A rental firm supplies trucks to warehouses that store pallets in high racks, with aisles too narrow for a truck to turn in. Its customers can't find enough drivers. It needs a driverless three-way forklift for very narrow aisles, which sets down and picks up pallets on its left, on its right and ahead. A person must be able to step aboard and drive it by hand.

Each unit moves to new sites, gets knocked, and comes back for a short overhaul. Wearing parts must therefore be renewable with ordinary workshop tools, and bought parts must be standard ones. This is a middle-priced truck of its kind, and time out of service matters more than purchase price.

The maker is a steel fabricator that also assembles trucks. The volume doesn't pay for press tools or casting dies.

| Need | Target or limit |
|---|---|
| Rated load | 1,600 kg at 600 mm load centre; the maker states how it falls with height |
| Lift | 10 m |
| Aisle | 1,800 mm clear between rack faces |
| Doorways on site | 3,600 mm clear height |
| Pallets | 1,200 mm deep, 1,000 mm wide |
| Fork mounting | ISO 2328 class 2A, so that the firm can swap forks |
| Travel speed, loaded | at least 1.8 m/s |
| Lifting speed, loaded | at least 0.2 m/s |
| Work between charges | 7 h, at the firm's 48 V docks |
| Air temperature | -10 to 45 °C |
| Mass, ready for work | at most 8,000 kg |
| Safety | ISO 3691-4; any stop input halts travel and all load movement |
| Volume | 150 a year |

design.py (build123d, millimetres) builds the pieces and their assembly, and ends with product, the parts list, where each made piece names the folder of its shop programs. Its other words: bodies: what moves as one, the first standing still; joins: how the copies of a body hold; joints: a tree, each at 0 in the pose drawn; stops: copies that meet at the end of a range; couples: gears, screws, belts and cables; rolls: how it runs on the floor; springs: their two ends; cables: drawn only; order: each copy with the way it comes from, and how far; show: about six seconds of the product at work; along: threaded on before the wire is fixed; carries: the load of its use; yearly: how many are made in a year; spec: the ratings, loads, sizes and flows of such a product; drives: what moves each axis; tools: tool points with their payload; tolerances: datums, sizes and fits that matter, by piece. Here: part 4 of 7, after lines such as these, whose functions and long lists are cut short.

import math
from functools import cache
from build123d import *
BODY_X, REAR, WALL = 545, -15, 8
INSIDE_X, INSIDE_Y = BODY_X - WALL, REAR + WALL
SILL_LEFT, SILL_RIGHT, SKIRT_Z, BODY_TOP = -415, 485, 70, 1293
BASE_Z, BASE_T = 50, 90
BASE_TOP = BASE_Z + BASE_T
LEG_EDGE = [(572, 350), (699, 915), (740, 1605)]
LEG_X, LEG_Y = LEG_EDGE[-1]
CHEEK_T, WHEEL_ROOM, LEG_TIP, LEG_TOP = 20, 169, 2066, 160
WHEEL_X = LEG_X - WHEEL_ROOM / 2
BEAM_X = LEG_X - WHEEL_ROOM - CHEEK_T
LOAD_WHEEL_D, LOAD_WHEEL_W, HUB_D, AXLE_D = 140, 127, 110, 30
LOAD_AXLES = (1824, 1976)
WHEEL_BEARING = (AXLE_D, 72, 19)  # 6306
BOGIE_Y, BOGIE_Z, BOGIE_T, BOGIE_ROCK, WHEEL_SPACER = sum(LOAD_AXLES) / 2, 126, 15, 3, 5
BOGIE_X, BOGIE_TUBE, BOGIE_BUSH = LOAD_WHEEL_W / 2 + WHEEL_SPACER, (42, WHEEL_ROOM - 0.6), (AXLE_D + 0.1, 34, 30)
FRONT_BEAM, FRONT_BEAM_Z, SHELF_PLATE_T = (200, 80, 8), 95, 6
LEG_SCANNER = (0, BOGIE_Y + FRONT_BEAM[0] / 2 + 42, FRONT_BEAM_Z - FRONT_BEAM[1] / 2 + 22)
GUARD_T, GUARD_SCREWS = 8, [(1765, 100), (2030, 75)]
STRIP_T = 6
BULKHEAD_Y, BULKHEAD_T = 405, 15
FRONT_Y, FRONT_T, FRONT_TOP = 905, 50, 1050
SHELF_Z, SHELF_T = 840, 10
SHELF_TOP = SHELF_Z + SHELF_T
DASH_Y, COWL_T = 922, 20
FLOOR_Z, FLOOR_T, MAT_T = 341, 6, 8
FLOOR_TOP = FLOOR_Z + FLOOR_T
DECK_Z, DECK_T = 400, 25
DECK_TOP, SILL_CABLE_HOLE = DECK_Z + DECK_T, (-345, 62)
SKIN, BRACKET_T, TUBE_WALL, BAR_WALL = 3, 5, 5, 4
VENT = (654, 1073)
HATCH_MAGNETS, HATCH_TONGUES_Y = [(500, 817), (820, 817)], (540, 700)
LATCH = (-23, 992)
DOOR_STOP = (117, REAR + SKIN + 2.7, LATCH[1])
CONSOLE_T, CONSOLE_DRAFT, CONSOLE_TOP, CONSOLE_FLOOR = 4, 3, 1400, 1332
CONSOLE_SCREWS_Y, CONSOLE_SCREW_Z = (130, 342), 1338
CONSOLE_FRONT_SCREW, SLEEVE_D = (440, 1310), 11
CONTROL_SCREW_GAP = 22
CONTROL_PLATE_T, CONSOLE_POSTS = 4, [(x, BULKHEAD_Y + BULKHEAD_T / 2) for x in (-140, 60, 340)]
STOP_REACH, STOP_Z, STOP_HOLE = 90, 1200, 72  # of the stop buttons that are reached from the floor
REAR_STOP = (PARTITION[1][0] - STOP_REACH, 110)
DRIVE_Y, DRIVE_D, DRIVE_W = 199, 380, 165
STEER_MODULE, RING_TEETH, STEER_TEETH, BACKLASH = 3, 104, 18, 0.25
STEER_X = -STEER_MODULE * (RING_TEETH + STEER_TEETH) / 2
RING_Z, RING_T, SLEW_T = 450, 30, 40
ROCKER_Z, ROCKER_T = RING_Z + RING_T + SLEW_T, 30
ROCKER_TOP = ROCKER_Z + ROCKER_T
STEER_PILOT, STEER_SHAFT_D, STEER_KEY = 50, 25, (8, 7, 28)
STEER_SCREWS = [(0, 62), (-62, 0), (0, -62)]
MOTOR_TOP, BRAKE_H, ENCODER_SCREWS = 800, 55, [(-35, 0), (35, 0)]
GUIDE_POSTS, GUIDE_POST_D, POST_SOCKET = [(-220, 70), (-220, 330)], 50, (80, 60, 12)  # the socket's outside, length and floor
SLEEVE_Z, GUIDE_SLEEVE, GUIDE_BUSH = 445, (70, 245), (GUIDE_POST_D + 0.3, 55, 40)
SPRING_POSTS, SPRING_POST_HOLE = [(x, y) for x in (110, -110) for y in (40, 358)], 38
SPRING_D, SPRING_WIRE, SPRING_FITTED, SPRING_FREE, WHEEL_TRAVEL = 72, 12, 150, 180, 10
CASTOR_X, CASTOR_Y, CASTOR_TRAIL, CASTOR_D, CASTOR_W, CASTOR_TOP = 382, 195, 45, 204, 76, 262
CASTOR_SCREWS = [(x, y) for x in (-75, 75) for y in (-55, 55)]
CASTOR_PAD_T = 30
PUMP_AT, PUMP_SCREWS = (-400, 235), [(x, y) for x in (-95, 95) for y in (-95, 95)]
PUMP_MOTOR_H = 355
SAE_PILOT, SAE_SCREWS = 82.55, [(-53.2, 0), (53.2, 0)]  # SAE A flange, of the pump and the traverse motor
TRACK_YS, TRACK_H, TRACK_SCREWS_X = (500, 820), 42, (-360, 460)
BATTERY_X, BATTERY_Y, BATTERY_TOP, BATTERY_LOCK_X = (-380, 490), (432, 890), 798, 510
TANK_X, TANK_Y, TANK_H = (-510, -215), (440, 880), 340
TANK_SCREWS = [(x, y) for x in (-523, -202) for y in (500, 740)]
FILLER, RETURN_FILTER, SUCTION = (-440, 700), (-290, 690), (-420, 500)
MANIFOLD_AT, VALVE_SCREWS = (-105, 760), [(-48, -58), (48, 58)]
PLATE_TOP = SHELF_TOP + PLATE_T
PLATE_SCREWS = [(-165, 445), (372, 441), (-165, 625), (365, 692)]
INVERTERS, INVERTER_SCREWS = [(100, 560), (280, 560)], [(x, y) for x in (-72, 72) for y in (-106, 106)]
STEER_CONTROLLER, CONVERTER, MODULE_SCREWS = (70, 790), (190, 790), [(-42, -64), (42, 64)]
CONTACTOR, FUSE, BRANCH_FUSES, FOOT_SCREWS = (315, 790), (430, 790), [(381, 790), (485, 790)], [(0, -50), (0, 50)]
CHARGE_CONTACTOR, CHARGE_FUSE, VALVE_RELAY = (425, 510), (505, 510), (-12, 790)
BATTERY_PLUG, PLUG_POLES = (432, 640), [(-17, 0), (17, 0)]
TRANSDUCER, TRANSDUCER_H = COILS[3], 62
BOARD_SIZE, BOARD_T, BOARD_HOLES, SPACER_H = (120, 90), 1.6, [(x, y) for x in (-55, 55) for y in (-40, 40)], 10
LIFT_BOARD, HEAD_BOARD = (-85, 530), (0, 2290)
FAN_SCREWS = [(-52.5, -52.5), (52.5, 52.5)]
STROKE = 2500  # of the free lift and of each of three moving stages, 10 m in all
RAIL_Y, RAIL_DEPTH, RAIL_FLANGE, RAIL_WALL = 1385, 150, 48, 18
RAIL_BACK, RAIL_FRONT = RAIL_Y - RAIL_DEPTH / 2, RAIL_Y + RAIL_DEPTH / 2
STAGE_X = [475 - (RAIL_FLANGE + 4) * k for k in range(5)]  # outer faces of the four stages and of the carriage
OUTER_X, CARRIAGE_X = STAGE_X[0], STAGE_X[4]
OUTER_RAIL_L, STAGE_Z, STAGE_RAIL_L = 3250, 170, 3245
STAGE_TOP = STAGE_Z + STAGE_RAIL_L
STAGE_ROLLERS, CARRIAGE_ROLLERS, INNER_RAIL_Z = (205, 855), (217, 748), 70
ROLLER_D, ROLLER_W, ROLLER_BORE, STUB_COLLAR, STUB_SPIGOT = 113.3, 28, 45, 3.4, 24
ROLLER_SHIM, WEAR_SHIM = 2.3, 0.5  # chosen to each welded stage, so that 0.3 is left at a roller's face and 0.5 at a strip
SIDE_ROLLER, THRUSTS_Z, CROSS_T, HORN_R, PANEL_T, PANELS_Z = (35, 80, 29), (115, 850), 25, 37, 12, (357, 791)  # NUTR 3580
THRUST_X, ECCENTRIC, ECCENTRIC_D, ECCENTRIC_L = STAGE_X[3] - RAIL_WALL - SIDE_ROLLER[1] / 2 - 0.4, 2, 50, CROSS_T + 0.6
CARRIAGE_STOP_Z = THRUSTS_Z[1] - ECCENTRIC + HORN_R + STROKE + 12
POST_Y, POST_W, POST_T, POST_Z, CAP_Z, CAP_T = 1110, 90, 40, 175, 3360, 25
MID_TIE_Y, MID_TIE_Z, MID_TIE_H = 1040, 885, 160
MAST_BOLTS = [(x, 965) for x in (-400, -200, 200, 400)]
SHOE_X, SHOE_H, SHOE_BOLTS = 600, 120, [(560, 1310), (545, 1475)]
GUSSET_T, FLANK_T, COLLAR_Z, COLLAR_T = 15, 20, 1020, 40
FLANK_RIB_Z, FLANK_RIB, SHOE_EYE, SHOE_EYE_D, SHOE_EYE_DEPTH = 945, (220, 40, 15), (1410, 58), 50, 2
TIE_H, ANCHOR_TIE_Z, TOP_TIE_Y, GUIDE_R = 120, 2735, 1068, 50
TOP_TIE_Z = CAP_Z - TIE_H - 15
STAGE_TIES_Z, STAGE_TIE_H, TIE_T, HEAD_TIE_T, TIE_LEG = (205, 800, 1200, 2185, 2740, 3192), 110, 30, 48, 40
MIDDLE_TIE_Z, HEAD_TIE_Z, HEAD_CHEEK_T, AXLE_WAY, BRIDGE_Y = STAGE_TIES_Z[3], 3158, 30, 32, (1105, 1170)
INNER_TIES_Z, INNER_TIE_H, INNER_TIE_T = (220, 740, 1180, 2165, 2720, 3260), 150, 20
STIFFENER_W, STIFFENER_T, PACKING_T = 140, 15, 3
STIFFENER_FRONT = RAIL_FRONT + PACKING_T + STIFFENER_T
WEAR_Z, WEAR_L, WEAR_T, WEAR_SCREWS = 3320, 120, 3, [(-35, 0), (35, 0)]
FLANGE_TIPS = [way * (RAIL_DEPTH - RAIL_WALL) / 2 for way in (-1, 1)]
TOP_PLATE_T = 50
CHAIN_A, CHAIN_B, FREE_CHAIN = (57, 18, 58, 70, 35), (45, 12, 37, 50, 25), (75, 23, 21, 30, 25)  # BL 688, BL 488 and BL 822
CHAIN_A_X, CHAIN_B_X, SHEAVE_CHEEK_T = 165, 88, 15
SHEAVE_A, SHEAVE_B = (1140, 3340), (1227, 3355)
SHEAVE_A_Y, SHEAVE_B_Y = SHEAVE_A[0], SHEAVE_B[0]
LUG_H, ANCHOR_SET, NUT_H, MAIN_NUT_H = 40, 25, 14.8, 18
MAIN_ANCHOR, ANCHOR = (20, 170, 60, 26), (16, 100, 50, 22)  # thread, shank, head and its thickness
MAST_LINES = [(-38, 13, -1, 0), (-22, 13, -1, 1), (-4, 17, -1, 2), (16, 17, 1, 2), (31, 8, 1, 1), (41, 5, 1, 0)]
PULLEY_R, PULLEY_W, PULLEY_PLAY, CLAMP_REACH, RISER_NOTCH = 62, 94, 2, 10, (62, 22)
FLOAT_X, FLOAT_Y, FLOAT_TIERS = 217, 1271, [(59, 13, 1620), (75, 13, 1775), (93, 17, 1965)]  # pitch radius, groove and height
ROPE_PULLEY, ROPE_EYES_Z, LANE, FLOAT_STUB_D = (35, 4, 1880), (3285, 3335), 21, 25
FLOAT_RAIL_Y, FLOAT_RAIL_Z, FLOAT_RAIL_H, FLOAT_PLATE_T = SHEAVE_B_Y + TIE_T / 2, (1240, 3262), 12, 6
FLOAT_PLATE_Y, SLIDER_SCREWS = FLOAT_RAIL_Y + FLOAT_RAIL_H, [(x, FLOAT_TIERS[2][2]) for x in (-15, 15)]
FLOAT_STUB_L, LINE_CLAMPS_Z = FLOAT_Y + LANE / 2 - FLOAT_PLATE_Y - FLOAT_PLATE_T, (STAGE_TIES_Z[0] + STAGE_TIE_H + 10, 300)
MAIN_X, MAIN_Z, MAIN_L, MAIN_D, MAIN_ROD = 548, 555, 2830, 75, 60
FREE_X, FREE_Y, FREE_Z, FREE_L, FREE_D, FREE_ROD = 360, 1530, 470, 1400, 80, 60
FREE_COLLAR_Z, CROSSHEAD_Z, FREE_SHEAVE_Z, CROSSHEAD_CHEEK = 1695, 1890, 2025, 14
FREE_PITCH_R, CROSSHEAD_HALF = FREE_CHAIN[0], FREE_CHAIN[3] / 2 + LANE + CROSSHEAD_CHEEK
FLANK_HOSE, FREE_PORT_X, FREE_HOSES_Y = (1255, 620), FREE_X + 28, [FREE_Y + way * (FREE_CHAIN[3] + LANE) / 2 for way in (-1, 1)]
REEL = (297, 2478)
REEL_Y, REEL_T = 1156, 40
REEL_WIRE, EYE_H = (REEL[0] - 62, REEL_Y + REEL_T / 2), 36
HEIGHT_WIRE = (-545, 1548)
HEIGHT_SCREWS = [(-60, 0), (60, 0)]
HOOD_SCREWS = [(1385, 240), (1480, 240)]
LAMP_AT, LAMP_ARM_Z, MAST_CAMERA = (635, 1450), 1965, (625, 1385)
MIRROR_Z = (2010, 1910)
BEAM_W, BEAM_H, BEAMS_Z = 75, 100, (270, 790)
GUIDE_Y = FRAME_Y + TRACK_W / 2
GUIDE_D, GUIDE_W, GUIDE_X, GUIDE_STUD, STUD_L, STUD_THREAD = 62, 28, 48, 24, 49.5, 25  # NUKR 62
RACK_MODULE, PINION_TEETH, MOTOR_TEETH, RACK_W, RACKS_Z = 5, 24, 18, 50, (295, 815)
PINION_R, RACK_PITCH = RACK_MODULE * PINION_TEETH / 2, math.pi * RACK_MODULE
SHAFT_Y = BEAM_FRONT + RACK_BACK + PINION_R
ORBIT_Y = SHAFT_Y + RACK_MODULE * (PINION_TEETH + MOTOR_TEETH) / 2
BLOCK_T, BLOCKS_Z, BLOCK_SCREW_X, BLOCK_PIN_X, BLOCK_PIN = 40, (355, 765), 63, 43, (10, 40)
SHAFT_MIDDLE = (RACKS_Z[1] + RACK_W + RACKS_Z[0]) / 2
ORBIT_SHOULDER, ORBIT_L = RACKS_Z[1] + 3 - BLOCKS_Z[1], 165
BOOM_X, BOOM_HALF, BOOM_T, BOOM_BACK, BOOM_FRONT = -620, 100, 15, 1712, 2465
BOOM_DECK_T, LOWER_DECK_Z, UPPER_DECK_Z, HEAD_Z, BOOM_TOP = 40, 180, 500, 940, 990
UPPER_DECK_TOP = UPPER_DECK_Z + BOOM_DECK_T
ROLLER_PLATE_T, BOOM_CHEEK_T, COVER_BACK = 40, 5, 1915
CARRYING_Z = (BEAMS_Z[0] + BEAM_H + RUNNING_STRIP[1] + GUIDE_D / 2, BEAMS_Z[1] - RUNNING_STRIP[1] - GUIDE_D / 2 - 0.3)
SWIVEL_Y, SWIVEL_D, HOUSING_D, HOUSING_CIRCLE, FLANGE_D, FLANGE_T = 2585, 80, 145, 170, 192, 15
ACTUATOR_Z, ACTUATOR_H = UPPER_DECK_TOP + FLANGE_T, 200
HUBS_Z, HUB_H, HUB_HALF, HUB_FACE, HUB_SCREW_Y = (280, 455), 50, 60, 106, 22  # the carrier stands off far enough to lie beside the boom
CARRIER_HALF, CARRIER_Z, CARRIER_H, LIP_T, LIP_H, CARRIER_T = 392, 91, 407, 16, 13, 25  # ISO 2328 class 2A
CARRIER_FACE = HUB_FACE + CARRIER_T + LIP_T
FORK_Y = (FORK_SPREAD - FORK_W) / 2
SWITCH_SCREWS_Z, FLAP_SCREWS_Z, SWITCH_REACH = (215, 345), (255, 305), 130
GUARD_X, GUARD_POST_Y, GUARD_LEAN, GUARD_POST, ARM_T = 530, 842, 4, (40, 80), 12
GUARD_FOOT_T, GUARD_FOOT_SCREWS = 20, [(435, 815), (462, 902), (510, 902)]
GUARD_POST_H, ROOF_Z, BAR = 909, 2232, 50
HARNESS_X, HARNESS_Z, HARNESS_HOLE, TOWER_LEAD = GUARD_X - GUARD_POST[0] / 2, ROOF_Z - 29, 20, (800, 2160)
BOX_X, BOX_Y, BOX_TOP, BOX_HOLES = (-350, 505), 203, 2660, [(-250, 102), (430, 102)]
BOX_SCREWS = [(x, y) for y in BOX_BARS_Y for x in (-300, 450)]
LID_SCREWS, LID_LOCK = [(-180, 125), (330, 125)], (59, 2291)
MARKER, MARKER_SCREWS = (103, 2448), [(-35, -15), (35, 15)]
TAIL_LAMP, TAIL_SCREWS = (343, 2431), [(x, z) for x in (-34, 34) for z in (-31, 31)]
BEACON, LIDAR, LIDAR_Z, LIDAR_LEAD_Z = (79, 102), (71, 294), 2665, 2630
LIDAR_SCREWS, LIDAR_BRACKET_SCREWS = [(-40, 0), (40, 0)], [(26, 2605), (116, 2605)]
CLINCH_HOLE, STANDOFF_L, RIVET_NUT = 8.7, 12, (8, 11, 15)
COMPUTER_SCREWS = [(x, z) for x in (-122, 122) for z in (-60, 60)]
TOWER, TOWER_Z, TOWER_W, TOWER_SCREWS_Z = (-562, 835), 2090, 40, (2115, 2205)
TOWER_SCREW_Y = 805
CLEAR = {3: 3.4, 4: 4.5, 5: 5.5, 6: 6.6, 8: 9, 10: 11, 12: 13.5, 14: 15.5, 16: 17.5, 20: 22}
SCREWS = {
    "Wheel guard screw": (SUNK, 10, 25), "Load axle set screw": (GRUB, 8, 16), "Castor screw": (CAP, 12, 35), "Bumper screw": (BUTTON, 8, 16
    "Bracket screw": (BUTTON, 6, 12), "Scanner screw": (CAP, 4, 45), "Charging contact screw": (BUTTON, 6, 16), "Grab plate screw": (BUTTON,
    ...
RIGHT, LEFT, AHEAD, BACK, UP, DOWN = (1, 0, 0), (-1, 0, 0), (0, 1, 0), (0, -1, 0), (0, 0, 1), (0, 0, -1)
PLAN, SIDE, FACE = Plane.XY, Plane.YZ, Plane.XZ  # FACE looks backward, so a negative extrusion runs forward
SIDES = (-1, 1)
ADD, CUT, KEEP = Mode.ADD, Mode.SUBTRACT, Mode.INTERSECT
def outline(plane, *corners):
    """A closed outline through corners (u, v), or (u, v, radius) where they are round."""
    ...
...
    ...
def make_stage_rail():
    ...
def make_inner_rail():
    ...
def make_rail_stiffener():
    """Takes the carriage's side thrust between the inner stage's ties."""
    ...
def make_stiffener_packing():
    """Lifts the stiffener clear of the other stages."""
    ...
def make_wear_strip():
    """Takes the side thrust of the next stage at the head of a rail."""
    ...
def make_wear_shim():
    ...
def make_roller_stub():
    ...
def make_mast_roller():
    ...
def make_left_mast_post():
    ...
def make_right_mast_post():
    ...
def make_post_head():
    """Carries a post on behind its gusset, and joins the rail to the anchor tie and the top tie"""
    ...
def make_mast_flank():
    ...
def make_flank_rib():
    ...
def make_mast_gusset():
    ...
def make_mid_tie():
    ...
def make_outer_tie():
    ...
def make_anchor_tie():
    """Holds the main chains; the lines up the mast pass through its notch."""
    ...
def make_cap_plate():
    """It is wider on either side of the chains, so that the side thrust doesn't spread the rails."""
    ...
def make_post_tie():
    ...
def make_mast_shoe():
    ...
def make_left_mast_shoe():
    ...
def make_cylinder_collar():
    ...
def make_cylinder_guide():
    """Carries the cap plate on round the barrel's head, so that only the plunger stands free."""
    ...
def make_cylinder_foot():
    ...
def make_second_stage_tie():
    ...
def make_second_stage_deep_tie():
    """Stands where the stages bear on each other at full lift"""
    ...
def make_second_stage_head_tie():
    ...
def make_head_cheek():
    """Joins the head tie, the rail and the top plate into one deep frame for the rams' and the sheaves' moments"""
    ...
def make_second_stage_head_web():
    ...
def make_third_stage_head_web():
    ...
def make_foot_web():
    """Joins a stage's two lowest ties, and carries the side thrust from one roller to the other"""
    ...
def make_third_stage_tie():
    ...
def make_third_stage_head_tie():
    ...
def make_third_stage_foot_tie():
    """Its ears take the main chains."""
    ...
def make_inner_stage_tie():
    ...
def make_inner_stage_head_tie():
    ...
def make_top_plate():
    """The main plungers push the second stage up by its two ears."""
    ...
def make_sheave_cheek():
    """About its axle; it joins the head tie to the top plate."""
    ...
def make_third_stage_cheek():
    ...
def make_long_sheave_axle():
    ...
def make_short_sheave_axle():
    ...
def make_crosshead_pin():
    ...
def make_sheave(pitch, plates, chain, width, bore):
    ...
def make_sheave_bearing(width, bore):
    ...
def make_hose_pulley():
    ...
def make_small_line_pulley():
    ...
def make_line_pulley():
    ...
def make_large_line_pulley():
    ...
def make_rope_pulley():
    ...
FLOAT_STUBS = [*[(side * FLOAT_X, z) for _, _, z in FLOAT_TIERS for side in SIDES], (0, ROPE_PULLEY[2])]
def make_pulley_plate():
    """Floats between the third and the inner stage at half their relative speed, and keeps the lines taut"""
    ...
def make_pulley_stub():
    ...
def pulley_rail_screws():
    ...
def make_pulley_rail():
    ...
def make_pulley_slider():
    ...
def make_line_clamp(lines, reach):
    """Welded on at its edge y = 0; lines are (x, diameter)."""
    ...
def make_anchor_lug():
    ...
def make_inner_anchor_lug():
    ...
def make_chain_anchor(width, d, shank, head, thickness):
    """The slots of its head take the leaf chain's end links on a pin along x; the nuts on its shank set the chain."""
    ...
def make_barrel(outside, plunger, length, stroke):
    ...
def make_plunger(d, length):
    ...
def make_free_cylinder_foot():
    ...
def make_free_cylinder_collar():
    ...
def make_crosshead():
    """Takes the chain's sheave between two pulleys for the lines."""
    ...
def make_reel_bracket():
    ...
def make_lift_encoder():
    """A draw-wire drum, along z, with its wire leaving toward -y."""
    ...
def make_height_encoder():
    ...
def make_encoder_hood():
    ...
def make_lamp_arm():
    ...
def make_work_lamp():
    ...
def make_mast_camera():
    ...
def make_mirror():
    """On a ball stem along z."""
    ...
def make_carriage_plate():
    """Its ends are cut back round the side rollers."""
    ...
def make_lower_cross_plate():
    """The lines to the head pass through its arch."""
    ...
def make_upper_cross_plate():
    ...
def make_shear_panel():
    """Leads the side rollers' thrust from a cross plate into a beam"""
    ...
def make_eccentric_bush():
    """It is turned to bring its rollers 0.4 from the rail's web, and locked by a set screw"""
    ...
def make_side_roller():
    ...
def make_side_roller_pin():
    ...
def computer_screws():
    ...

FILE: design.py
def make_box_shell():
    x0, x1 = BOX_X[0] + SKIN, BOX_X[1] - SKIN
    floor, front = PLAN.offset(ROOF_Z), FACE.offset(-BOX_Y)
    with BuildPart() as p:
        extrude(folded(SIDE.offset(x0), SKIN, SKIN, (2 + SKIN, ROOF_Z), (BOX_Y, ROOF_Z), (BOX_Y, BOX_TOP), (100, BOX_TOP)), x1 - x0)
        extrude(circles(floor, CLEAR[8], *BOX_SCREWS), SKIN, mode=CUT)
        extrude(circles(floor, CLEAR[5], *around(BEACON, [(0, -CONTROL_SCREW_GAP), (0, CONTROL_SCREW_GAP)])), SKIN, mode=CUT)
        extrude(circles(floor, 14, BEACON), SKIN, mode=CUT)
        extrude(circles(floor, 50, *BOX_HOLES), SKIN, mode=CUT)  # harness
        extrude(circles(front, CLINCH_HOLE, *computer_screws(), *LIDAR_BRACKET_SCREWS), SKIN, mode=CUT)
        extrude(circles(front, 16, (LIDAR[0], LIDAR_LEAD_Z)), SKIN, mode=CUT)
        extrude(circles(PLAN.offset(BOX_TOP), CLINCH_HOLE, *LID_SCREWS), -SKIN, mode=CUT)
    return p.part


def make_box_end():
    with BuildPart() as p:
        extrude(outline(SIDE, (0, ROOF_Z), (BOX_Y + 2, ROOF_Z), (BOX_Y + 2, BOX_TOP + 8, 3), (91, BOX_TOP + 8, 3), (0, 2623, 3)), SKIN)
        extrude(circles(SIDE, 3, *around(MARKER, MARKER_SCREWS)), SKIN, mode=CUT)
        extrude(circles(SIDE, 10, MARKER), SKIN, mode=CUT)
    return p.part


def make_box_lid():
    x0, x1 = BOX_X[0] + SKIN + 1, BOX_X[1] - SKIN - 1
    rear = FACE.offset(-2)
    with BuildPart() as p:
        extrude(folded(SIDE.offset(x0), SKIN, SKIN, (150, BOX_TOP + SKIN), (92, BOX_TOP + SKIN), (2, 2618), (2, ROOF_Z + 1)), x1 - x0)
        extrude(circles(PLAN.offset(BOX_TOP), CLEAR[6], *LID_SCREWS), SKIN, mode=CUT)
        extrude(circles(rear, CLEAR[6], LID_LOCK), -SKIN, mode=CUT)
        extrude(circles(rear, 3, *around(TAIL_LAMP, TAIL_SCREWS)), -SKIN, mode=CUT)
        extrude(circles(rear, 10, TAIL_LAMP), -SKIN, mode=CUT)
    return p.part


def make_lid_post():
    with BuildPart() as p:
        extrude(rectangle(FACE, -12, 12, ROOF_Z + SKIN - LID_LOCK[1], 14), -8)
        rod((0, 0, 0), AHEAD, 6, 8, CUT)
    return p.part


def make_lidar_bracket():
    with BuildPart() as p:
        extrude(folded(SIDE.offset(LIDAR[0] - 60), BRACKET_T, 6, (356, LIDAR_Z), (BOX_Y, LIDAR_Z), (BOX_Y, 2585)), 120)
        extrude(circles(FACE.offset(-BOX_Y), CLEAR[6], *LIDAR_BRACKET_SCREWS), -BRACKET_T, mode=CUT)
        extrude(circles(FACE.offset(-BOX_Y), 16, (LIDAR[0], LIDAR_LEAD_Z)), -BRACKET_T, mode=CUT)
        extrude(circles(PLAN.offset(LIDAR_Z), CLEAR[6], *around(LIDAR, LIDAR_SCREWS)), -BRACKET_T, mode=CUT)
        extrude(circles(PLAN.offset(LIDAR_Z), 16, LIDAR), -BRACKET_T, mode=CUT)
    return p.part


def make_lidar_body():
    plan = lambda inset: [(inset - 57, inset - 58, 45 - inset), (57 - inset, inset - 58, 45 - inset), (57 - inset, 60 - inset, 10 - inset), (inset - 57, 60 - inset, 10 - inset)]
    with BuildPart() as p:
        extrude(outline(PLAN, *plan(0)), 138)
        for seam in (22, 98):
            extrude(rectangle(PLAN.offset(seam), -60, 60, -60, 62), 2, mode=CUT)
            extrude(outline(PLAN.offset(seam), *plan(1.5)), 2)
        extrude(slots(FACE.offset(56), 14, ((0, 66), (0, 90))), 9)  # the cap of its service socket
        extrude(circles(PLAN, 6, *LIDAR_SCREWS), 10, mode=CUT)
    return p.part


def make_lidar_head():
    with BuildPart() as p:
        extrude(outline(PLAN, (-57, -58, 45), (57, -58, 45), (57, 60, 10), (-57, 60, 10)), 22)
        turned((0, 22), (50, 22), (42, 38), (0, 38))
        extrude(outline(FACE, (-34, 38), (34, 38), (34, 88, 26), (-34, 88, 26)), 30, both=True)
        rod((0, -30, 60), AHEAD, 38, 3, CUT)
    return p.part


def make_beacon():
    with BuildPart() as p:
        turned((0, 0), (46, 0), (46, 50), (43, 52), (43, 120, 6), (0, 120))
        control_threads()
    return p.part


def make_side_marker():
    with BuildPart() as p:
        extrude(slots(SIDE, 42, MARKER_SCREWS), 6, both=True)
        extrude(circles(SIDE, CLEAR[3], *MARKER_SCREWS), 6, both=True, mode=CUT)
    return p.part


def make_tail_lamp():
    with BuildPart() as p:
        extrude(rectangle(FACE, -44, 44, -41, 41, 6), 12)
        extrude(rectangle(FACE.offset(12), -28, 28, -36, 36, 6), 4)
        extrude(circles(FACE, CLEAR[3], *TAIL_SCREWS), 12, mode=CUT)
    return p.part


def make_computer():
    with BuildPart() as p:
        extrude(rectangle(PLAN, -132, 132, -75, 75, 5), 7)
        block(-112, 112, -80, 80, 0, 62)
        for k in range(12):
            block(-106 + 19 * k, -102 + 19 * k, -80, 80, 62, 78)
        extrude(circles(PLAN, CLEAR[6], *COMPUTER_SCREWS), 7, mode=CUT)
    return p.part


def make_tower_base():
    with BuildPart() as p:
        extrude(rectangle(PLAN.offset(TOWER_Z), -TOWER_W / 2, TOWER_W / 2, -45, 45, 6), ROOF_Z + 4 - TOWER_Z)
        extrude(circles(SIDE, CLEAR[6], *[(TOWER_SCREW_Y - TOWER[1], z) for z in TOWER_SCREWS_Z]), TOWER_W / 2, both=True, mode=CUT)
    return p.part


def make_tower_lens():
    with BuildPart() as p:
        turned((0, 0), (20, 0), (20, 58), (19, 60), (0, 60))
    return p.part


# ================================================================ places

ORIGIN = Location()
DRIVE = Pos(0, DRIVE_Y, 0)
DRIVE_AXLE = aim((0, DRIVE_Y, DRIVE_D / 2), RIGHT)
STEER_MESH = Pos(STEER_X, DRIVE_Y, 0) * Rot(0, 0, 180 / STEER_TEETH)
BOOM = Pos(BOOM_X, 0, 0)
SWIVEL = Pos(BOOM_X, SWIVEL_Y, 0)
PINION_TURN = -90 - math.degrees(BOOM_X / PINION_R)
TORSION = Pos(BOOM_X, SHAFT_Y, SHAFT_MIDDLE) * Rot(0, 0, PINION_TURN)
ORBIT = Pos(BOOM_X, ORBIT_Y, BLOCKS_Z[1])
ORBIT_MESH = ORBIT * Rot(0, 0, -90 + 180 / MOTOR_TEETH - (PINION_TURN - 90) * PINION_TEETH / MOTOR_TEETH)
SHAFT_ENDS = [TORSION * Rot(180, 0, 0), TORSION]
HOUSINGS = [SWIVEL * Pos(0, 0, LOWER_DECK_Z) * Rot(180, 0, 0), SWIVEL * Pos(0, 0, UPPER_DECK_TOP)]
LOAD_WHEELS = [(side * WHEEL_X, y, LOAD_WHEEL_D / 2) for side in SIDES for y in LOAD_AXLES]
WHEEL_FACES = [aim((x + way * LOAD_WHEEL_W / 2, y, z), (way, 0, 0)) for x, y, z in LOAD_WHEELS for way in SIDES]
CASTORS = [(side * CASTOR_X, CASTOR_Y, CASTOR_TOP) for side in SIDES]
CASTOR_WHEELS = [(x, y - CASTOR_TRAIL, CASTOR_D / 2) for x, y, _ in CASTORS]
BOGIES = [aim((side * WHEEL_X, BOGIE_Y, BOGIE_Z), RIGHT) for side in SIDES]
STUBS = [aim((side * x, RAIL_Y, z), (side, 0, 0)) for x in STAGE_X[1:] for side in SIDES for z in (CARRIAGE_ROLLERS if x == CARRIAGE_X else STAGE_ROLLERS)]
SHEAVES = [(side * x, *axle) for x, axle in ((CHAIN_A_X, SHEAVE_A), (CHAIN_B_X, SHEAVE_B)) for side in SIDES]
FREE_SHEAVES = [(side * FREE_X, FREE_Y, FREE_SHEAVE_Z) for side in SIDES]
CHEEKS = [(x + way * (width + SHEAVE_CHEEK_T) / 2, y, z) for (x, y, z), width in zip([(0, *SHEAVE_A), *SHEAVES], [PULLEY_W + PULLEY_PLAY, *[CHAIN_A[3]] * 2, *[CHAIN_B[3]] * 2]) for way in SIDES]
LOW_LUG_Z, HIGH_LUG_Z, CARRIAGE_LUG_Z = STAGE_TIES_Z[0] + 35, MIDDLE_TIE_Z + 35, BEAMS_Z[0] + 30
MAIN_ANCHORS = [(side * CHAIN_A_X, SHEAVE_A_Y + way * CHAIN_A[0], z) for way, z in ((-1, ANCHOR_TIE_Z + TIE_H), (1, STAGE_TIES_Z[0] + STAGE_TIE_H)) for side in SIDES]
ANCHORS = [(side * x, y, z) for x, y, z in [
    (CHAIN_B_X, SHEAVE_B_Y - CHAIN_B[0], HIGH_LUG_Z + LUG_H), (CHAIN_B_X, SHEAVE_B_Y + CHAIN_B[0], LOW_LUG_Z + LUG_H),
    (FREE_X - FREE_PITCH_R, FREE_Y, FREE_COLLAR_Z + COLLAR_T), (FREE_X + FREE_PITCH_R, FREE_Y, CARRIAGE_LUG_Z + LUG_H)] for side in SIDES]
WEAR_SHIMS = [Plane((side * (x - RAIL_FLANGE), RAIL_Y + tip, WEAR_Z), UP, (-side, 0, 0)).location for x in STAGE_X[:3] for side in SIDES for tip in FLANGE_TIPS]
WEAR_STRIPS = [shim * Pos(0, 0, WEAR_SHIM) for shim in WEAR_SHIMS]
HOSE_CLAMPS = [Pos(0, TOP_TIE_Y, 3245), Pos(0, SHEAVE_B_Y - TIE_T / 2, 260) * Rot(180, 0, 0)]
FLOATS, TIER_LINES = [aim((x, FLOAT_Y, z), AHEAD) for x, z in FLOAT_STUBS], [tier[:2] for tier in FLOAT_TIERS]
ROPE_EYES = [(-ROPE_PULLEY[0], FLOAT_RAIL_Y, ROPE_EYES_Z[0]), (ROPE_PULLEY[0], RAIL_BACK - INNER_TIE_T, ROPE_EYES_Z[1])]
THRUSTS = [Plane((side * THRUST_X, RAIL_Y, z), UP, AHEAD).location for side in SIDES for z in THRUSTS_Z]
MIRRORS = [Plane((side * (OUTER_X - POST_T / 2), POST_Y, z), RIGHT, BACK).location for side, z in zip(SIDES, MIRROR_Z)]
GUIDES = [aim((BOOM_X + side * GUIDE_X, GUIDE_Y, z), way) for z, way in ((LOWER_DECK_Z + BOOM_DECK_T, UP), (HEAD_Z, DOWN)) for side in SIDES]
CARRYING = [aim((BOOM_X + side * GUIDE_X, BOOM_BACK - ROLLER_PLATE_T, z), BACK) for z in CARRYING_Z for side in SIDES]
FORKS = [SWIVEL * Pos(CARRIER_FACE, side * FORK_Y, 0) for side in SIDES]
SWITCH_X, SWITCH_MIDDLE = HUB_FACE + CARRIER_T / 2, sum(SWITCH_SCREWS_Z) / 2
SWITCHES = [SWIVEL * Pos(SWITCH_X, -CARRIER_HALF, 2 * SWITCH_MIDDLE) * Rot(180, 0, 0), SWIVEL * Pos(SWITCH_X, CARRIER_HALF, 0)]
BOARDS = [Pos(*LIFT_BOARD, PLATE_TOP), BOOM * Pos(*HEAD_BOARD, UPPER_DECK_TOP)]
ENCODERS = [DRIVE * Pos(0, 0, MOTOR_TOP + BRAKE_H), ORBIT * Pos(0, 0, -ORBIT_L) * Rot(180, 0, 0), SWIVEL * Pos(0, 0, ACTUATOR_Z + ACTUATOR_H)]
FLOOR_STOPS = [Pos(-OUTER_X - STOP_REACH, POST_Y + POST_W / 2, STOP_Z) * Rot(0, 0, 180), Pos(OUTER_X + STOP_REACH, POST_Y + POST_W / 2, STOP_Z), Plane((*REAR_STOP, STOP_Z), LEFT, BACK).location]
BOX_WALL, MOUNT_Y = BOX_Y - SKIN, BOX_Y - STANDOFF_L
GUARD_POSTS = [Pos(side * HARNESS_X, GUARD_POST_Y, BODY_TOP + GUARD_FOOT_T) * Rot(GUARD_LEAN, 0, 0) for side in SIDES]
FAN = Plane(origin=(INSIDE_X - 38, *VENT), x_dir=AHEAD, z_dir=RIGHT).location
CONSOLE_FIXINGS = [*console_screws(), *[((x, y, CONSOLE_FLOOR), UP) for x, y in CONSOLE_POSTS]]


def each(piece, *places):
    """Copies at places, or at points."""
    return [(place if isinstance(place, Location) else Pos(place)) * piece for place in places]


def pair(piece, x, thickness):
    """An upright plate on the left and on the right, with its inner face at x."""
    return each(piece, (-x - thickness, 0, 0), (x, 0, 0))


def turned_over(piece, z, thickness):
    """A lying plate of the right side, and the same turned over for the left."""
    return each(piece, Pos(0, 0, z + thickness) * Rot(0, 180, 0), (0, 0, z))


def screws(name, way, points, frame=ORIGIN):
    """Screws with their heads toward way."""
    return [frame * aim(point, way) * make_screw(*SCREWS[name]) for point in points]


def at_x(x, points):
    return [(x, y, z) for y, z in points]


def at_y(y, points):
    return [(x, y, z) for x, z in points]


def at_z(z, points):
    return [(x, y, z) for x, y in points]


def along_leg(start, end, side):
    """On the leg's outer edge, from start toward end."""
    heading = math.degrees(math.atan2(end[0] - start[0], end[1] - start[1]))
    return Pos(side * start[0], start[1], 0) * Rot(0, 0, -side * heading) * Pos(side * STRIP_T / 2, 0, 0)


def on_wall(x, z):
    """On the standoffs in the control box's front wall."""
    return Plane(origin=(x, MOUNT_Y, z), x_dir=RIGHT, z_dir=BACK).location


if __name__ == "__main__":
    lens = make_tower_lens()
    assembly = Compound(children=[
        # chassis
        Pos(0, 0, BASE_Z) * make_base_plate(),  # Base plate-1
        *each(make_wheel_cheek(), *[(x, 0, 0) for x in (-LEG_X - CHEEK_T, -BEAM_X - CHEEK_T, BEAM_X, LEG_X)]),  # Wheel cheek
        *each(make_leg_nose(), *[(side * WHEEL_X, LEG_TIP, 0) for side in SIDES]),  # Leg nose
        *each(make_wheel_cover(), *[(side * WHEEL_X, 0, LEG_TOP) for side in SIDES]),  # Wheel cover
        Pos(0, BOGIE_Y, FRONT_BEAM_Z) * make_front_beam(),  # Front beam-1
        Pos(LEG_SCANNER) * make_scanner_shelf(),  # Scanner shelf-1
        *each(make_side_strip(), *[along_leg(*LEG_EDGE[1:], side) for side in SIDES]),  # Side strip
        *each(make_side_strip_tail(), *[along_leg(*LEG_EDGE[:2], side) for side in SIDES]),  # Side strip tail
        Pos(0, BULKHEAD_Y, 0) * make_bulkhead(),  # Bulkhead-1
        Pos(0, FRONT_Y, 0) * make_front_wall(),  # Front wall-1
        Pos(0, FRONT_Y + FRONT_T, 0) * make_mast_beam(),  # Mast beam-1
        Pos(-INSIDE_X, 0, 0) * make_ballast(),  # Ballast-1
        Pos(0, 0, SHELF_Z) * make_shelf(),  # Shelf-1
        Pos(0, DASH_Y, 0) * make_dash_plate(),  # Dash plate-1
        Pos(0, 0, BODY_TOP - COWL_T) * make_cowl(),  # Cowl-1
        ORIGIN * make_left_wall(),  # Left wall-1
        ORIGIN * make_right_wall(),  # Right wall-1
        Pos(BODY_X, 0, 0) * make_side_band(),  # Side band-1
        Pos(0, REAR, 0) * make_sill(),  # Sill-1
        *turned_over(make_castor_pad(), CASTOR_TOP, CASTOR_PAD_T),  # Castor pad
        Pos(0, 0, FLOOR_Z) * make_floor_plate(),  # Floor plate-1
        Pos(0, 0, FLOOR_TOP) * make_partition(),  # Partition-1
        Pos(0, 0, DECK_Z) * make_drive_deck(),  # Drive deck-1
        *each(make_guide_post(), *at_z(DECK_TOP, GUIDE_POSTS)),  # Guide post
        *each(make_post_socket(), *at_z(DECK_Z, GUIDE_POSTS)),  # Post socket
        *screws("Guide post screw", DOWN, at_z(DECK_Z - POST_SOCKET[1], GUIDE_POSTS)),  # Guide post screw
        *each(make_spring_post(), *at_z(DECK_TOP, SPRING_POSTS)),  # Spring post
        *each(make_magnet_tab(), *at_x(INSIDE_X, HATCH_MAGNETS)),  # Magnet tab
        *each(make_console_lug(), *[(0, y, 0) for y in CONSOLE_SCREWS_Y]),  # Console lug
        Pos(CONSOLE_FRONT_SCREW[0], 0, 0) * make_console_tab(),  # Console tab-1
        *each(make_console_post(), *at_z(BODY_TOP, CONSOLE_POSTS)),  # Console post
        Pos(0, 0, LATCH[1] - 10) * make_latch_keeper(),  # Latch keeper-1
        aim(DOOR_STOP, AHEAD) * make_door_stop(),  # Door stop-1
        # load wheels and castors
        *each(make_load_wheel_hub(), *[aim(at, RIGHT) for at in LOAD_WHEELS]),  # Load wheel hub
        *each(make_load_tyre(), *[aim(at, RIGHT) for at in LOAD_WHEELS]),  # Load tyre
        *each(make_load_axle(), *[aim(at, RIGHT) for at in LOAD_WHEELS]),  # Load axle
        *each(make_inner_ring(*WHEEL_BEARING), *[face * Pos(0, 0, -WHEEL_BEARING[2]) for face in WHEEL_FACES]),  # Wheel bearing inner ring
        *each(make_outer_ring(*WHEEL_BEARING), *[face * Pos(0, 0, -WHEEL_BEARING[2]) for face in WHEEL_FACES]),  # Wheel bearing outer ring
        *each(make_wheel_spacer(), *WHEEL_FACES),  # Wheel spacer
        *each(make_hub_spacer(), *[face * Pos(0, 0, WHEEL_BEARING[2] - LOAD_WHEEL_W) for face in WHEEL_FACES[1::2]]),  # Hub spacer
        *each(make_bogie_plate(), *[(side * WHEEL_X + x, 0, 0) for side in SIDES for x in (-BOGIE_X - BOGIE_T, BOGIE_X)]),  # Bogie plate
        *[s for (x, y, z), way in zip(LOAD_WHEELS, SIDES * 2) for s in screws("Load axle set screw", (0, way, 0), [(x + side * (BOGIE_X + BOGIE_T / 2), y + way * (AXLE_D / 2 + 16), z) for side in SIDES])],  # Load axle set screw
        *each(make_bogie_tube(), *[bogie * Pos(0, 0, -BOGIE_TUBE[1] / 2) for bogie in BOGIES]),  # Bogie tube
        *each(make_ring(*BOGIE_BUSH), *[bogie * Pos(0, 0, z) for bogie in BOGIES for z in (-BOGIE_TUBE[1] / 2, BOGIE_TUBE[1] / 2 - BOGIE_BUSH[2])]),  # Bogie bush
        *each(make_bogie_pin(), *[aim(bogie.position, (side, 0, 0)) for bogie, side in zip(BOGIES, SIDES)]),  # Bogie pin
        Pos(-LEG_X - CHEEK_T, 0, 0) * make_left_wheel_guard(),  # Left wheel guard-1
        Pos(LEG_X + CHEEK_T, 0, 0) * make_right_wheel_guard(),  # Right wheel guard-1
        *pair(make_rubbing_pad(), LEG_X + CHEEK_T + GUARD_T, STRIP_T),  # Rubbing pad
        *[s for side in SIDES for s in screws("Wheel guard screw", (side, 0, 0), at_x(side * (LEG_X + CHEEK_T + GUARD_T), GUARD_SCREWS))],  # Wheel guard screw
        *each(make_castor_plate(), *CASTORS),  # Castor plate
        *each(make_castor_fork(), *CASTORS),  # Castor fork
        *each(make_castor_wheel(), *[aim(at, RIGHT) for at in CASTOR_WHEELS]),  # Castor wheel
        *screws("Castor screw", DOWN, at_z(CASTOR_TOP - 12, [at for castor in CASTORS for at in around(castor, CASTOR_SCREWS)])),  # Castor screw
        # drive and steering
        DRIVE * make_drive_gearbox(),  # Drive gearbox-1
        DRIVE_AXLE * make_drive_hub(),  # Drive hub-1
        DRIVE_AXLE * make_drive_wheel(),  # Drive wheel-1
        *screws("Wheel bolt", DOWN, at_z(20, WHEEL_BOLTS), DRIVE_AXLE),  # Wheel bolt
        DRIVE * Pos(0, 0, RING_Z) * make_traction_motor(),  # Traction motor-1
        DRIVE * Pos(0, 0, MOTOR_TOP) * make_drive_brake(),  # Drive brake-1
        *screws("Brake screw", UP, at_z(MOTOR_TOP + BRAKE_H, BRAKE_SCREWS), DRIVE),  # Brake screw
        ENCODERS[0] * make_encoder(),  # Drive encoder-1
        *[s for encoder in ENCODERS for s in screws("Encoder screw", UP, at_z(4, ENCODER_SCREWS), encoder)],  # Encoder screw
        DRIVE * Pos(0, 0, RING_Z) * make_ring_gear(),  # Ring gear-1
        DRIVE * Pos(0, 0, RING_Z + RING_T) * make_slewing_inner_ring(),  # Slewing inner ring-1
        DRIVE * Pos(0, 0, RING_Z + RING_T) * make_slewing_outer_ring(),  # Slewing outer ring-1
        *screws("Ring gear screw", UP, at_z(ROCKER_Z, RING_SCREWS), DRIVE),  # Ring gear screw
        Pos(0, 0, ROCKER_Z) * make_rocker(),  # Rocker-1
        *screws("Slewing ring screw", UP, at_z(ROCKER_TOP, SLEW_SCREWS), DRIVE),  # Slewing ring screw
        *each(make_guide_sleeve(), *at_z(SLEEVE_Z, GUIDE_POSTS)),  # Guide sleeve
        *each(make_ring(*GUIDE_BUSH), *at_z(SLEEVE_Z, GUIDE_POSTS), *at_z(SLEEVE_Z + GUIDE_SLEEVE[1] - GUIDE_BUSH[2], GUIDE_POSTS)),  # Guide bush
        *each(make_drive_spring(), *at_z(ROCKER_TOP, SPRING_POSTS)),  # Drive spring
        *each(make_spring_cap(), *at_z(ROCKER_TOP + SPRING_FITTED, SPRING_POSTS)),  # Spring cap
        *screws("Spring cap screw with thread lock", UP, at_z(ROCKER_TOP + SPRING_FITTED + 12, SPRING_POSTS)),  # Spring cap screw with thread lock
        Pos(STEER_X, DRIVE_Y, ROCKER_TOP) * make_steering_motor(),  # Steering motor-1
        STEER_MESH * Pos(0, 0, ROCKER_TOP) * make_steering_shaft(),  # Steering motor shaft-1
        STEER_MESH * Pos(0, 0, RING_Z) * make_steering_pinion(),  # Steering pinion-1
        STEER_MESH * Pos(key_floor(STEER_SHAFT_D, STEER_KEY), 0, RING_Z + RING_T / 2 + 1.5) * make_key(*STEER_KEY),  # Steering key-1
        *screws("Steering motor screw", UP, at_z(ROCKER_TOP + 12, around((STEER_X, DRIVE_Y), STEER_SCREWS))),  # Steering motor screw
        *each(make_pinion_washer(), STEER_MESH * Pos(0, 0, RING_Z - 4), ORBIT_MESH * Pos(0, 0, ORBIT_SHOULDER + RACK_W - 6)),  # Pinion washer
        *screws("Pinion screw with thread lock", DOWN, [(0, 0, RING_Z - 4)], STEER_MESH),  # Pinion screw with thread lock
        *screws("Pinion screw with thread lock", UP, [(0, 0, ORBIT_SHOULDER + RACK_W - 2)], ORBIT_MESH),  # Pinion screw with thread lock
        # hydraulic unit, battery and controllers
        Pos(*PUMP_AT, DECK_TOP) * make_pump_motor(),  # Pump motor-1
        Pos(*PUMP_AT, DECK_TOP + PUMP_MOTOR_H) * make_gear_pump(),  # Gear pump-1
        *screws("Gear pump screw", UP, at_z(DECK_TOP + PUMP_MOTOR_H + 12, around(PUMP_AT, SAE_SCREWS))),  # Gear pump screw
        *screws("Pump screw", UP, at_z(DECK_TOP + 15, around(PUMP_AT, PUMP_SCREWS))),  # Pump screw
        Pos(0, 0, SHELF_TOP) * make_tank_shell(),  # Tank shell-1
        *each(make_tank_end(), (TANK_X[0] + SKIN, 0, SHELF_TOP), (TANK_X[1] - 2 * SKIN, 0, SHELF_TOP)),  # Tank end
        Pos(0, 0, SHELF_TOP + TANK_H) * make_tank_lid(),  # Tank lid-1
        Pos(*FILLER, SHELF_TOP + TANK_H + 6) * make_filler_cap(),  # Filler cap-1
        Pos(*RETURN_FILTER, SHELF_TOP + TANK_H + 6) * make_return_filter(),  # Return filter-1

        Pos(*SUCTION, SHELF_TOP + TANK_H + 6) * make_suction_pipe(),  # Suction pipe-1
        *screws("Tank screw", UP, at_z(SHELF_TOP + SKIN, TANK_SCREWS)),  # Tank screw
        Pos(*MANIFOLD_AT, SHELF_TOP) * make_lift_manifold(),  # Lift manifold-1
        Pos(*MANIFOLD_AT, SHELF_TOP) * Pos(*TRANSDUCER, 90) * make_pressure_transducer(),  # Pressure transducer-1
        *screws("Valve screw", UP, at_z(SHELF_TOP + 90, around(MANIFOLD_AT, VALVE_SCREWS))),  # Valve screw
        *each(make_roller_track(), *[(0, y, BASE_TOP) for y in TRACK_YS]),  # Battery track
        *screws("Track screw", UP, [(x, y, BASE_TOP + 15) for y in TRACK_YS for x in TRACK_SCREWS_X]),  # Track screw
        Pos(0, 0, BASE_TOP + TRACK_H) * make_battery(),  # Battery-1
        *screws("Battery lock screw", UP, [(BATTERY_LOCK_X, y, BASE_TOP + TRACK_H + 12) for y in TRACK_YS]),  # Battery lock screw
        Pos(0, 0, SHELF_TOP) * make_controller_plate(),  # Controller plate-1
        *screws("Plate screw", UP, at_z(PLATE_TOP, PLATE_SCREWS)),  # Plate screw
        Pos(*INVERTERS[0], PLATE_TOP) * make_inverter(),  # Traction controller-1
        Pos(*INVERTERS[1], PLATE_TOP) * make_inverter(),  # Pump controller-1
        Pos(*STEER_CONTROLLER, SHELF_TOP) * make_module(65),  # Steering controller-1
        Pos(*CONVERTER, SHELF_TOP) * make_module(55),  # DC converter-1
        Pos(*CONTACTOR, SHELF_TOP) * make_footed(70, 120),  # Main contactor-1
        Pos(*FUSE, SHELF_TOP) * make_footed(36, 50),  # Main fuse-1
        *each(make_footed(30, 45), *at_z(SHELF_TOP, BRANCH_FUSES)),  # Branch fuse
        Pos(*CHARGE_CONTACTOR, SHELF_TOP) * make_footed(56, 95),  # Charge contactor-1
        Pos(*CHARGE_FUSE, SHELF_TOP) * make_footed(36, 50),  # Charge fuse-1
        Pos(*VALVE_RELAY, SHELF_TOP) * make_footed(45, 100),  # Valve relay-1
        Pos(*BATTERY_PLUG, BATTERY_TOP - 10) * make_battery_plug(),  # Battery plug-1
        *screws("Controller screw", UP, at_z(PLATE_TOP + 7, controller_screws()) + at_z(SHELF_TOP + 7, switchgear_screws())),  # Controller screw
        FAN * make_fan(),  # Fan-1
        *screws("Fan screw", DOWN, at_z(0, FAN_SCREWS), FAN),  # Fan screw
        *each(make_board_spacer(), *[board * Pos(x, y, 0) for board in BOARDS for x, y in BOARD_HOLES]),  # Board spacer
        *each(make_valve_driver_board(), *[board * Pos(0, 0, SPACER_H) for board in BOARDS]),  # Valve driver board
        *[s for board in BOARDS for s in screws("Board screw", UP, at_z(SPACER_H + BOARD_T, BOARD_HOLES), board)],  # Board screw
        # outer mast
        *each(make_outer_rail(), *[Pos(side * OUTER_X, RAIL_Y, BASE_TOP) * Rot(0, 0, side * 90) for side in SIDES]),  # Outer rail
        Pos(POST_T / 2 - OUTER_X, POST_Y + POST_W / 2, POST_Z) * make_left_mast_post(),  # Left mast post-1
        Pos(OUTER_X - POST_T / 2, POST_Y + POST_W / 2, POST_Z) * make_right_mast_post(),  # Right mast post-1
        *pair(make_post_head(), OUTER_X - POST_T, POST_T),  # Post head
        *pair(make_mast_flank(), OUTER_X, FLANK_T),  # Mast flank
        *pair(make_flank_rib(), OUTER_X + FLANK_T, FLANK_RIB[2]),  # Flank rib
        *pair(make_mast_gusset(), OUTER_X, GUSSET_T),  # Mast gusset
        Pos(0, MID_TIE_Y, 0) * make_mid_tie(),  # Mid tie-1
        *each(make_outer_tie(), (0, POST_Y, POST_Z + 10), (0, TOP_TIE_Y, TOP_TIE_Z)),  # Outer tie
        Pos(0, POST_Y, ANCHOR_TIE_Z) * make_anchor_tie(),  # Anchor tie-1
        Pos(0, 0, CAP_Z) * make_cap_plate(),  # Cap plate-1
        *turned_over(make_post_tie(), 2265, CAP_T),  # Post tie
        Pos(0, 0, BASE_TOP) * make_left_mast_shoe(),  # Left mast shoe-1
        Pos(0, 0, BASE_TOP) * make_mast_shoe(),  # Mast shoe-1
        *turned_over(make_cylinder_collar(), COLLAR_Z, COLLAR_T),  # Cylinder collar
        *turned_over(make_cylinder_guide(), CAP_Z, CAP_T),  # Cylinder guide
        *turned_over(make_cylinder_foot(), MAIN_Z - COLLAR_T, COLLAR_T),  # Cylinder foot
        *turned_over(make_lamp_arm(), LAMP_ARM_Z, 20),  # Lamp arm
        *screws("Shoe bolt", UP, at_z(BASE_TOP + SHOE_H, both_sides(SHOE_BOLTS))),  # Shoe bolt
        *screws("Mast bolt", AHEAD, at_y(POST_Y, MAST_BOLTS)),  # Mast bolt
        *each(make_barrel(MAIN_D, MAIN_ROD, MAIN_L, STROKE), *[(side * MAIN_X, RAIL_Y, MAIN_Z) for side in SIDES]),  # Main cylinder
        *each(make_plunger(MAIN_ROD, STAGE_TOP - MAIN_Z), *[(side * MAIN_X, RAIL_Y, MAIN_Z) for side in SIDES]),  # Main plunger
        *screws("Cylinder screw", DOWN, at_z(MAIN_Z - COLLAR_T, both_sides([(MAIN_X, RAIL_Y)]))),  # Cylinder screw
        *screws("Plunger screw", UP, at_z(STAGE_TOP + TOP_PLATE_T, both_sides([(MAIN_X, RAIL_Y)]))),  # Plunger screw
        *screws("Cylinder screw", DOWN, at_z(FREE_Z - COLLAR_T, both_sides([(FREE_X, FREE_Y)]))),  # Cylinder screw
        Pos(-LAMP_AT[0], LAMP_AT[1], LAMP_ARM_Z + 20) * make_work_lamp(),  # Work lamp-1
        *each(make_mast_camera(), *at_z(LAMP_ARM_Z, both_sides([MAST_CAMERA]))),  # Mast camera
        *each(make_mirror(), *MIRRORS),  # Mirror
        *each(make_ring(*RIVET_NUT), *[face * Pos(0, 0, -RIVET_NUT[2]) for face in MIRRORS], *at_z(ROOF_Z - RIVET_NUT[2], BOX_SCREWS)),  # Rivet nut
        *each(make_eye_bolt(), *at_z(BASE_TOP, both_sides([REEL_WIRE])), *[Plane(at, UP, way).location for at, way in zip(ROPE_EYES, (AHEAD, BACK))]),  # Eye bolt
        Pos(*HEIGHT_WIRE, BASE_TOP) * make_height_encoder(),  # Height encoder-1
        *screws("Height encoder screw", UP, at_z(BASE_TOP + 7, around(HEIGHT_WIRE, HEIGHT_SCREWS))),  # Height encoder screw
        ORIGIN * make_encoder_hood(),  # Encoder hood-1
        *screws("Hood screw", LEFT, at_x(-SHOE_X - SKIN, HOOD_SCREWS)),  # Hood screw
        # moving stages
        *each(make_stage_rail(), *[Pos(side * x, RAIL_Y, STAGE_Z) * Rot(0, 0, side * 90) for x in STAGE_X[1:3] for side in SIDES]),  # Stage rail
        *each(make_inner_rail(), *[Pos(side * STAGE_X[3], RAIL_Y, INNER_RAIL_Z) * Rot(0, 0, side * 90) for side in SIDES]),  # Inner rail
        *each(make_stiffener_packing(), *[(side * (STAGE_X[3] - RAIL_FLANGE / 2), RAIL_FRONT, STAGE_Z) for side in SIDES]),  # Stiffener packing
        *each(make_rail_stiffener(), *[(side * (STAGE_X[3] - RAIL_FLANGE + STIFFENER_W / 2), STIFFENER_FRONT, STAGE_Z) for side in SIDES]),  # Rail stiffener
        *each(make_wear_shim(), *WEAR_SHIMS),  # Wear strip shim
        *each(make_wear_strip(), *WEAR_STRIPS),  # Wear strip
        *[s for strip in WEAR_STRIPS for s in screws("Wear strip screw", UP, at_z(WEAR_T, WEAR_SCREWS), strip)],  # Wear strip screw
        *[s for side in SIDES for s in screws("Carriage stop screw", (-side, 0, 0), [(side * (STAGE_X[3] - RAIL_WALL), RAIL_Y, CARRIAGE_STOP_Z)])],  # Carriage stop screw
        *each(make_roller_stub(), *STUBS),  # Roller stub
        *each(make_ring(ROLLER_BORE + 0.1, 55, ROLLER_SHIM), *[stub * Pos(0, 0, STUB_COLLAR) for stub in STUBS[:12]]),  # Roller shim
        *each(make_mast_roller(), *[stub * Pos(0, 0, STUB_COLLAR + ROLLER_SHIM * (k < 12)) for k, stub in enumerate(STUBS)]),  # Mast roller
        *each(make_second_stage_tie(), *[(0, 0, z) for z in STAGE_TIES_Z[2:4]]),  # Second stage tie
        *each(make_second_stage_deep_tie(), *[(0, 0, z) for z in (*STAGE_TIES_Z[:2], STAGE_TIES_Z[-2])]),  # Second stage deep tie
        Pos(0, 0, HEAD_TIE_Z) * make_second_stage_head_tie(),  # Second stage head tie-1
        *pair(make_head_cheek(), STAGE_X[1] - RAIL_FLANGE + 5, HEAD_CHEEK_T),  # Head cheek
        *pair(make_second_stage_head_web(), STAGE_X[1] - RAIL_FLANGE + 2, HEAD_CHEEK_T),  # Second stage head web
        *pair(make_third_stage_head_web(), STAGE_X[2] - RAIL_FLANGE + 2, HEAD_CHEEK_T),  # Third stage head web
        *each(make_foot_web(), *[(0, y, 0) for y in (SHEAVE_A_Y, SHEAVE_B_Y - 10, RAIL_BACK)]),  # Foot web
        Pos(0, 0, STAGE_TIES_Z[0]) * make_third_stage_foot_tie(),  # Third stage foot tie-1
        *each(make_third_stage_tie(), *[(0, 0, z) for z in STAGE_TIES_Z[1:-1]]),  # Third stage tie
        Pos(0, 0, STAGE_TIES_Z[-1]) * make_third_stage_head_tie(),  # Third stage head tie-1
        *each(make_inner_stage_tie(), *[(0, RAIL_BACK, z) for z in INNER_TIES_Z[:-1]]),  # Inner stage tie
        Pos(0, RAIL_BACK, INNER_TIES_Z[-1]) * make_inner_stage_head_tie(),  # Inner stage head tie-1
        Pos(0, 0, STAGE_TOP) * make_top_plate(),  # Top plate-1
        *each(make_sheave_cheek(), *CHEEKS[:6]),  # Sheave cheek
        *each(make_third_stage_cheek(), *CHEEKS[6:]),  # Third stage cheek
        aim((0, *SHEAVE_A), RIGHT) * make_long_sheave_axle(),  # Long sheave axle-1
        aim((0, *SHEAVE_B), RIGHT) * make_short_sheave_axle(),  # Short sheave axle-1
        *screws("Axle set screw", BACK, [(x, y - CHAIN_A[4] / 2 - 16, z) for x, y, z in (CHEEKS[2], CHEEKS[5])]),  # Axle set screw
        *screws("Axle set screw", UP, [(x, y, z + CHAIN_B[4] / 2 + 16) for x, y, z in (CHEEKS[6], CHEEKS[9])]),  # Axle set screw
        *each(make_sheave(*CHAIN_A), *[aim(at, RIGHT) for at in SHEAVES[:2]]),  # Main chain sheave
        *each(make_sheave_bearing(*CHAIN_A[3:]), *[aim(at, RIGHT) for at in SHEAVES[:2]]),  # Main chain sheave bearing
        *each(make_sheave(*CHAIN_B), *[aim(at, RIGHT) for at in SHEAVES[2:]]),  # Chain sheave
        *each(make_sheave_bearing(*CHAIN_B[3:]), *[aim(at, RIGHT) for at in SHEAVES[2:]]),  # Chain sheave bearing
        *each(make_anchor_lug(), *[(x, SHEAVE_A_Y + TIE_T / 2, HIGH_LUG_Z) for x, _, _ in ANCHORS[:2]]),  # Anchor lug
        *each(make_inner_anchor_lug(), *[Pos(x, RAIL_BACK - INNER_TIE_T, LOW_LUG_Z) * Rot(0, 0, 180) for x, _, _ in ANCHORS[2:4]]),  # Inner anchor lug
        *each(make_chain_anchor(CHAIN_A[2], *MAIN_ANCHOR), *[(x, y, z + ANCHOR_SET) for x, y, z in MAIN_ANCHORS]),  # Main chain anchor
        *each(make_nut(20, 30, MAIN_NUT_H), *[(x, y, z - grip - MAIN_NUT_H) for (x, y, z), grip in zip(MAIN_ANCHORS, (TIE_H, TIE_H, STAGE_TIE_H, STAGE_TIE_H))]),  # Main anchor nut
        *each(make_nut(20, 30, MAIN_NUT_H), *MAIN_ANCHORS),  # Main anchor lock nut
        *each(make_chain_anchor(CHAIN_B[2], *ANCHOR), *[(x, y, z + ANCHOR_SET) for x, y, z in ANCHORS[:4]]),  # Chain anchor
        *each(make_chain_anchor(FREE_CHAIN[2], *ANCHOR), *[Pos(x, y, z + ANCHOR_SET) * Rot(0, 0, 90) for x, y, z in ANCHORS[4:]]),  # Free chain anchor
        *each(make_nut(16, 24, NUT_H), *[(x, y, z - LUG_H - NUT_H) for x, y, z in ANCHORS]),  # Anchor nut
        *each(make_nut(16, 24, NUT_H), *ANCHORS),  # Anchor lock nut
        # pulleys and clamps of the lines
        aim((0, *SHEAVE_A), RIGHT) * make_hose_pulley(),  # Hose pulley-1
        *each(make_line_clamp([line[:2] for line in MAST_LINES], CLAMP_REACH), *HOSE_CLAMPS),  # Hose clamp
        *each(make_line_clamp(TIER_LINES, FLOAT_Y - SHEAVE_B_Y), *[Pos(side * FLOAT_X, SHEAVE_B_Y, LINE_CLAMPS_Z[0]) * Rot(0, 90 - side * 90, 0) for side in SIDES]),  # Outer line clamp
        *each(make_line_clamp(TIER_LINES, RAIL_BACK - INNER_TIE_T - FLOAT_Y), *[Pos(side * FLOAT_X, RAIL_BACK - INNER_TIE_T, LINE_CLAMPS_Z[1]) * Rot(180, 90 + side * 90, 0) for side in SIDES]),  # Inner line clamp
        Pos(0, FLOAT_RAIL_Y, 0) * make_pulley_rail(),  # Pulley rail-1
        Pos(0, FLOAT_RAIL_Y, 0) * make_pulley_slider(),  # Pulley slider-1
        *screws("Pulley rail screw", AHEAD, at_y(FLOAT_RAIL_Y + 4, pulley_rail_screws())),  # Pulley rail screw
        Pos(0, FLOAT_PLATE_Y, 0) * make_pulley_plate(),  # Pulley plate-1
        *screws("Slider screw", AHEAD, at_y(FLOAT_PLATE_Y + FLOAT_PLATE_T, SLIDER_SCREWS)),  # Slider screw
        *each(make_pulley_stub(), *[aim(at, AHEAD) for at in at_y(FLOAT_PLATE_Y + FLOAT_PLATE_T, FLOAT_STUBS)]),  # Pulley stub
        *screws("Pulley stub screw", BACK, at_y(FLOAT_PLATE_Y, FLOAT_STUBS)),  # Pulley stub screw
        *each(make_small_line_pulley(), *FLOATS[:2]),  # Small line pulley
        *each(make_line_pulley(), *FLOATS[2:4], *[aim((x, y, z), AHEAD) for x, _, z in FREE_SHEAVES for y in FREE_HOSES_Y]),  # Line pulley
        *each(make_large_line_pulley(), *FLOATS[4:6]),  # Large line pulley
        FLOATS[6] * make_rope_pulley(),  # Rope pulley-1
        *each(make_reel_bracket(), Pos(0, REEL_Y + REEL_T + 5, 0) * Rot(0, 0, 180), (0, REEL_Y + REEL_T + 5, 0)),  # Reel bracket
        *each(make_lift_encoder(), Pos(-REEL[0], REEL_Y, REEL[1]) * Rot(0, 0, 180) * Rot(90, 0, 0), Pos(REEL[0], REEL_Y + REEL_T, REEL[1]) * Rot(90, 0, 0)),  # Lift encoder
        *screws("Reel screw", BACK, at_y(REEL_Y, both_sides([REEL]))),  # Reel screw
        # free lift
        *turned_over(make_free_cylinder_foot(), FREE_Z - COLLAR_T, COLLAR_T),  # Free cylinder foot
        *turned_over(make_free_cylinder_collar(), FREE_COLLAR_Z, COLLAR_T),  # Free cylinder collar
        *each(make_barrel(FREE_D, FREE_ROD, FREE_L, STROKE / 2), *[(side * FREE_X, FREE_Y, FREE_Z) for side in SIDES]),  # Free lift cylinder
        *each(make_plunger(FREE_ROD, CROSSHEAD_Z - FREE_Z), *[(side * FREE_X, FREE_Y, FREE_Z) for side in SIDES]),  # Free lift plunger
        *each(make_crosshead(), *[(side * FREE_X, FREE_Y, CROSSHEAD_Z) for side in SIDES]),  # Crosshead
        *screws("Crosshead screw", UP, at_z(CROSSHEAD_Z + 35, both_sides([(FREE_X, FREE_Y)]))),  # Crosshead screw
        *each(make_sheave(*FREE_CHAIN), *[aim(at, AHEAD) for at in FREE_SHEAVES]),  # Free lift sheave
        *each(make_sheave_bearing(*FREE_CHAIN[3:]), *[aim(at, AHEAD) for at in FREE_SHEAVES]),  # Free lift sheave bearing
        *each(make_crosshead_pin(), *[aim(at, AHEAD) for at in FREE_SHEAVES]),  # Crosshead pin
        *screws("Axle set screw", UP, [(x, y + CROSSHEAD_HALF - CROSSHEAD_CHEEK / 2, z + FREE_CHAIN[4] / 2 + 16) for x, y, z in FREE_SHEAVES]),  # Axle set screw
        # carriage
        *pair(make_carriage_plate(), CARRIAGE_X - 25, 25),  # Carriage plate
        Pos(0, RAIL_Y, 0) * make_lower_cross_plate(),  # Lower cross plate-1
        Pos(0, RAIL_Y, 0) * make_upper_cross_plate(),  # Upper cross plate-1
        *each(make_shear_panel(), *[(0, 0, z) for z in PANELS_Z]),  # Shear panel
        *each(make_eccentric_bush(), *[thrust * Pos(-ECCENTRIC, 0, 0) for thrust in THRUSTS]),  # Eccentric bush
        *[s for thrust, way in zip(THRUSTS, SIDES * 2) for s in screws("Eccentric set screw", (way, 0, 0), [(way * (ECCENTRIC_D / 2 + 12) - ECCENTRIC, 0, 0)], thrust)],  # Eccentric set screw
        *each(make_side_roller(), *[thrust * Pos(0, 0, z) for thrust in THRUSTS for z in (-ECCENTRIC_L / 2 - SIDE_ROLLER[2], ECCENTRIC_L / 2)]),  # Side roller
        *each(make_side_roller_pin(), *THRUSTS),  # Side roller pin
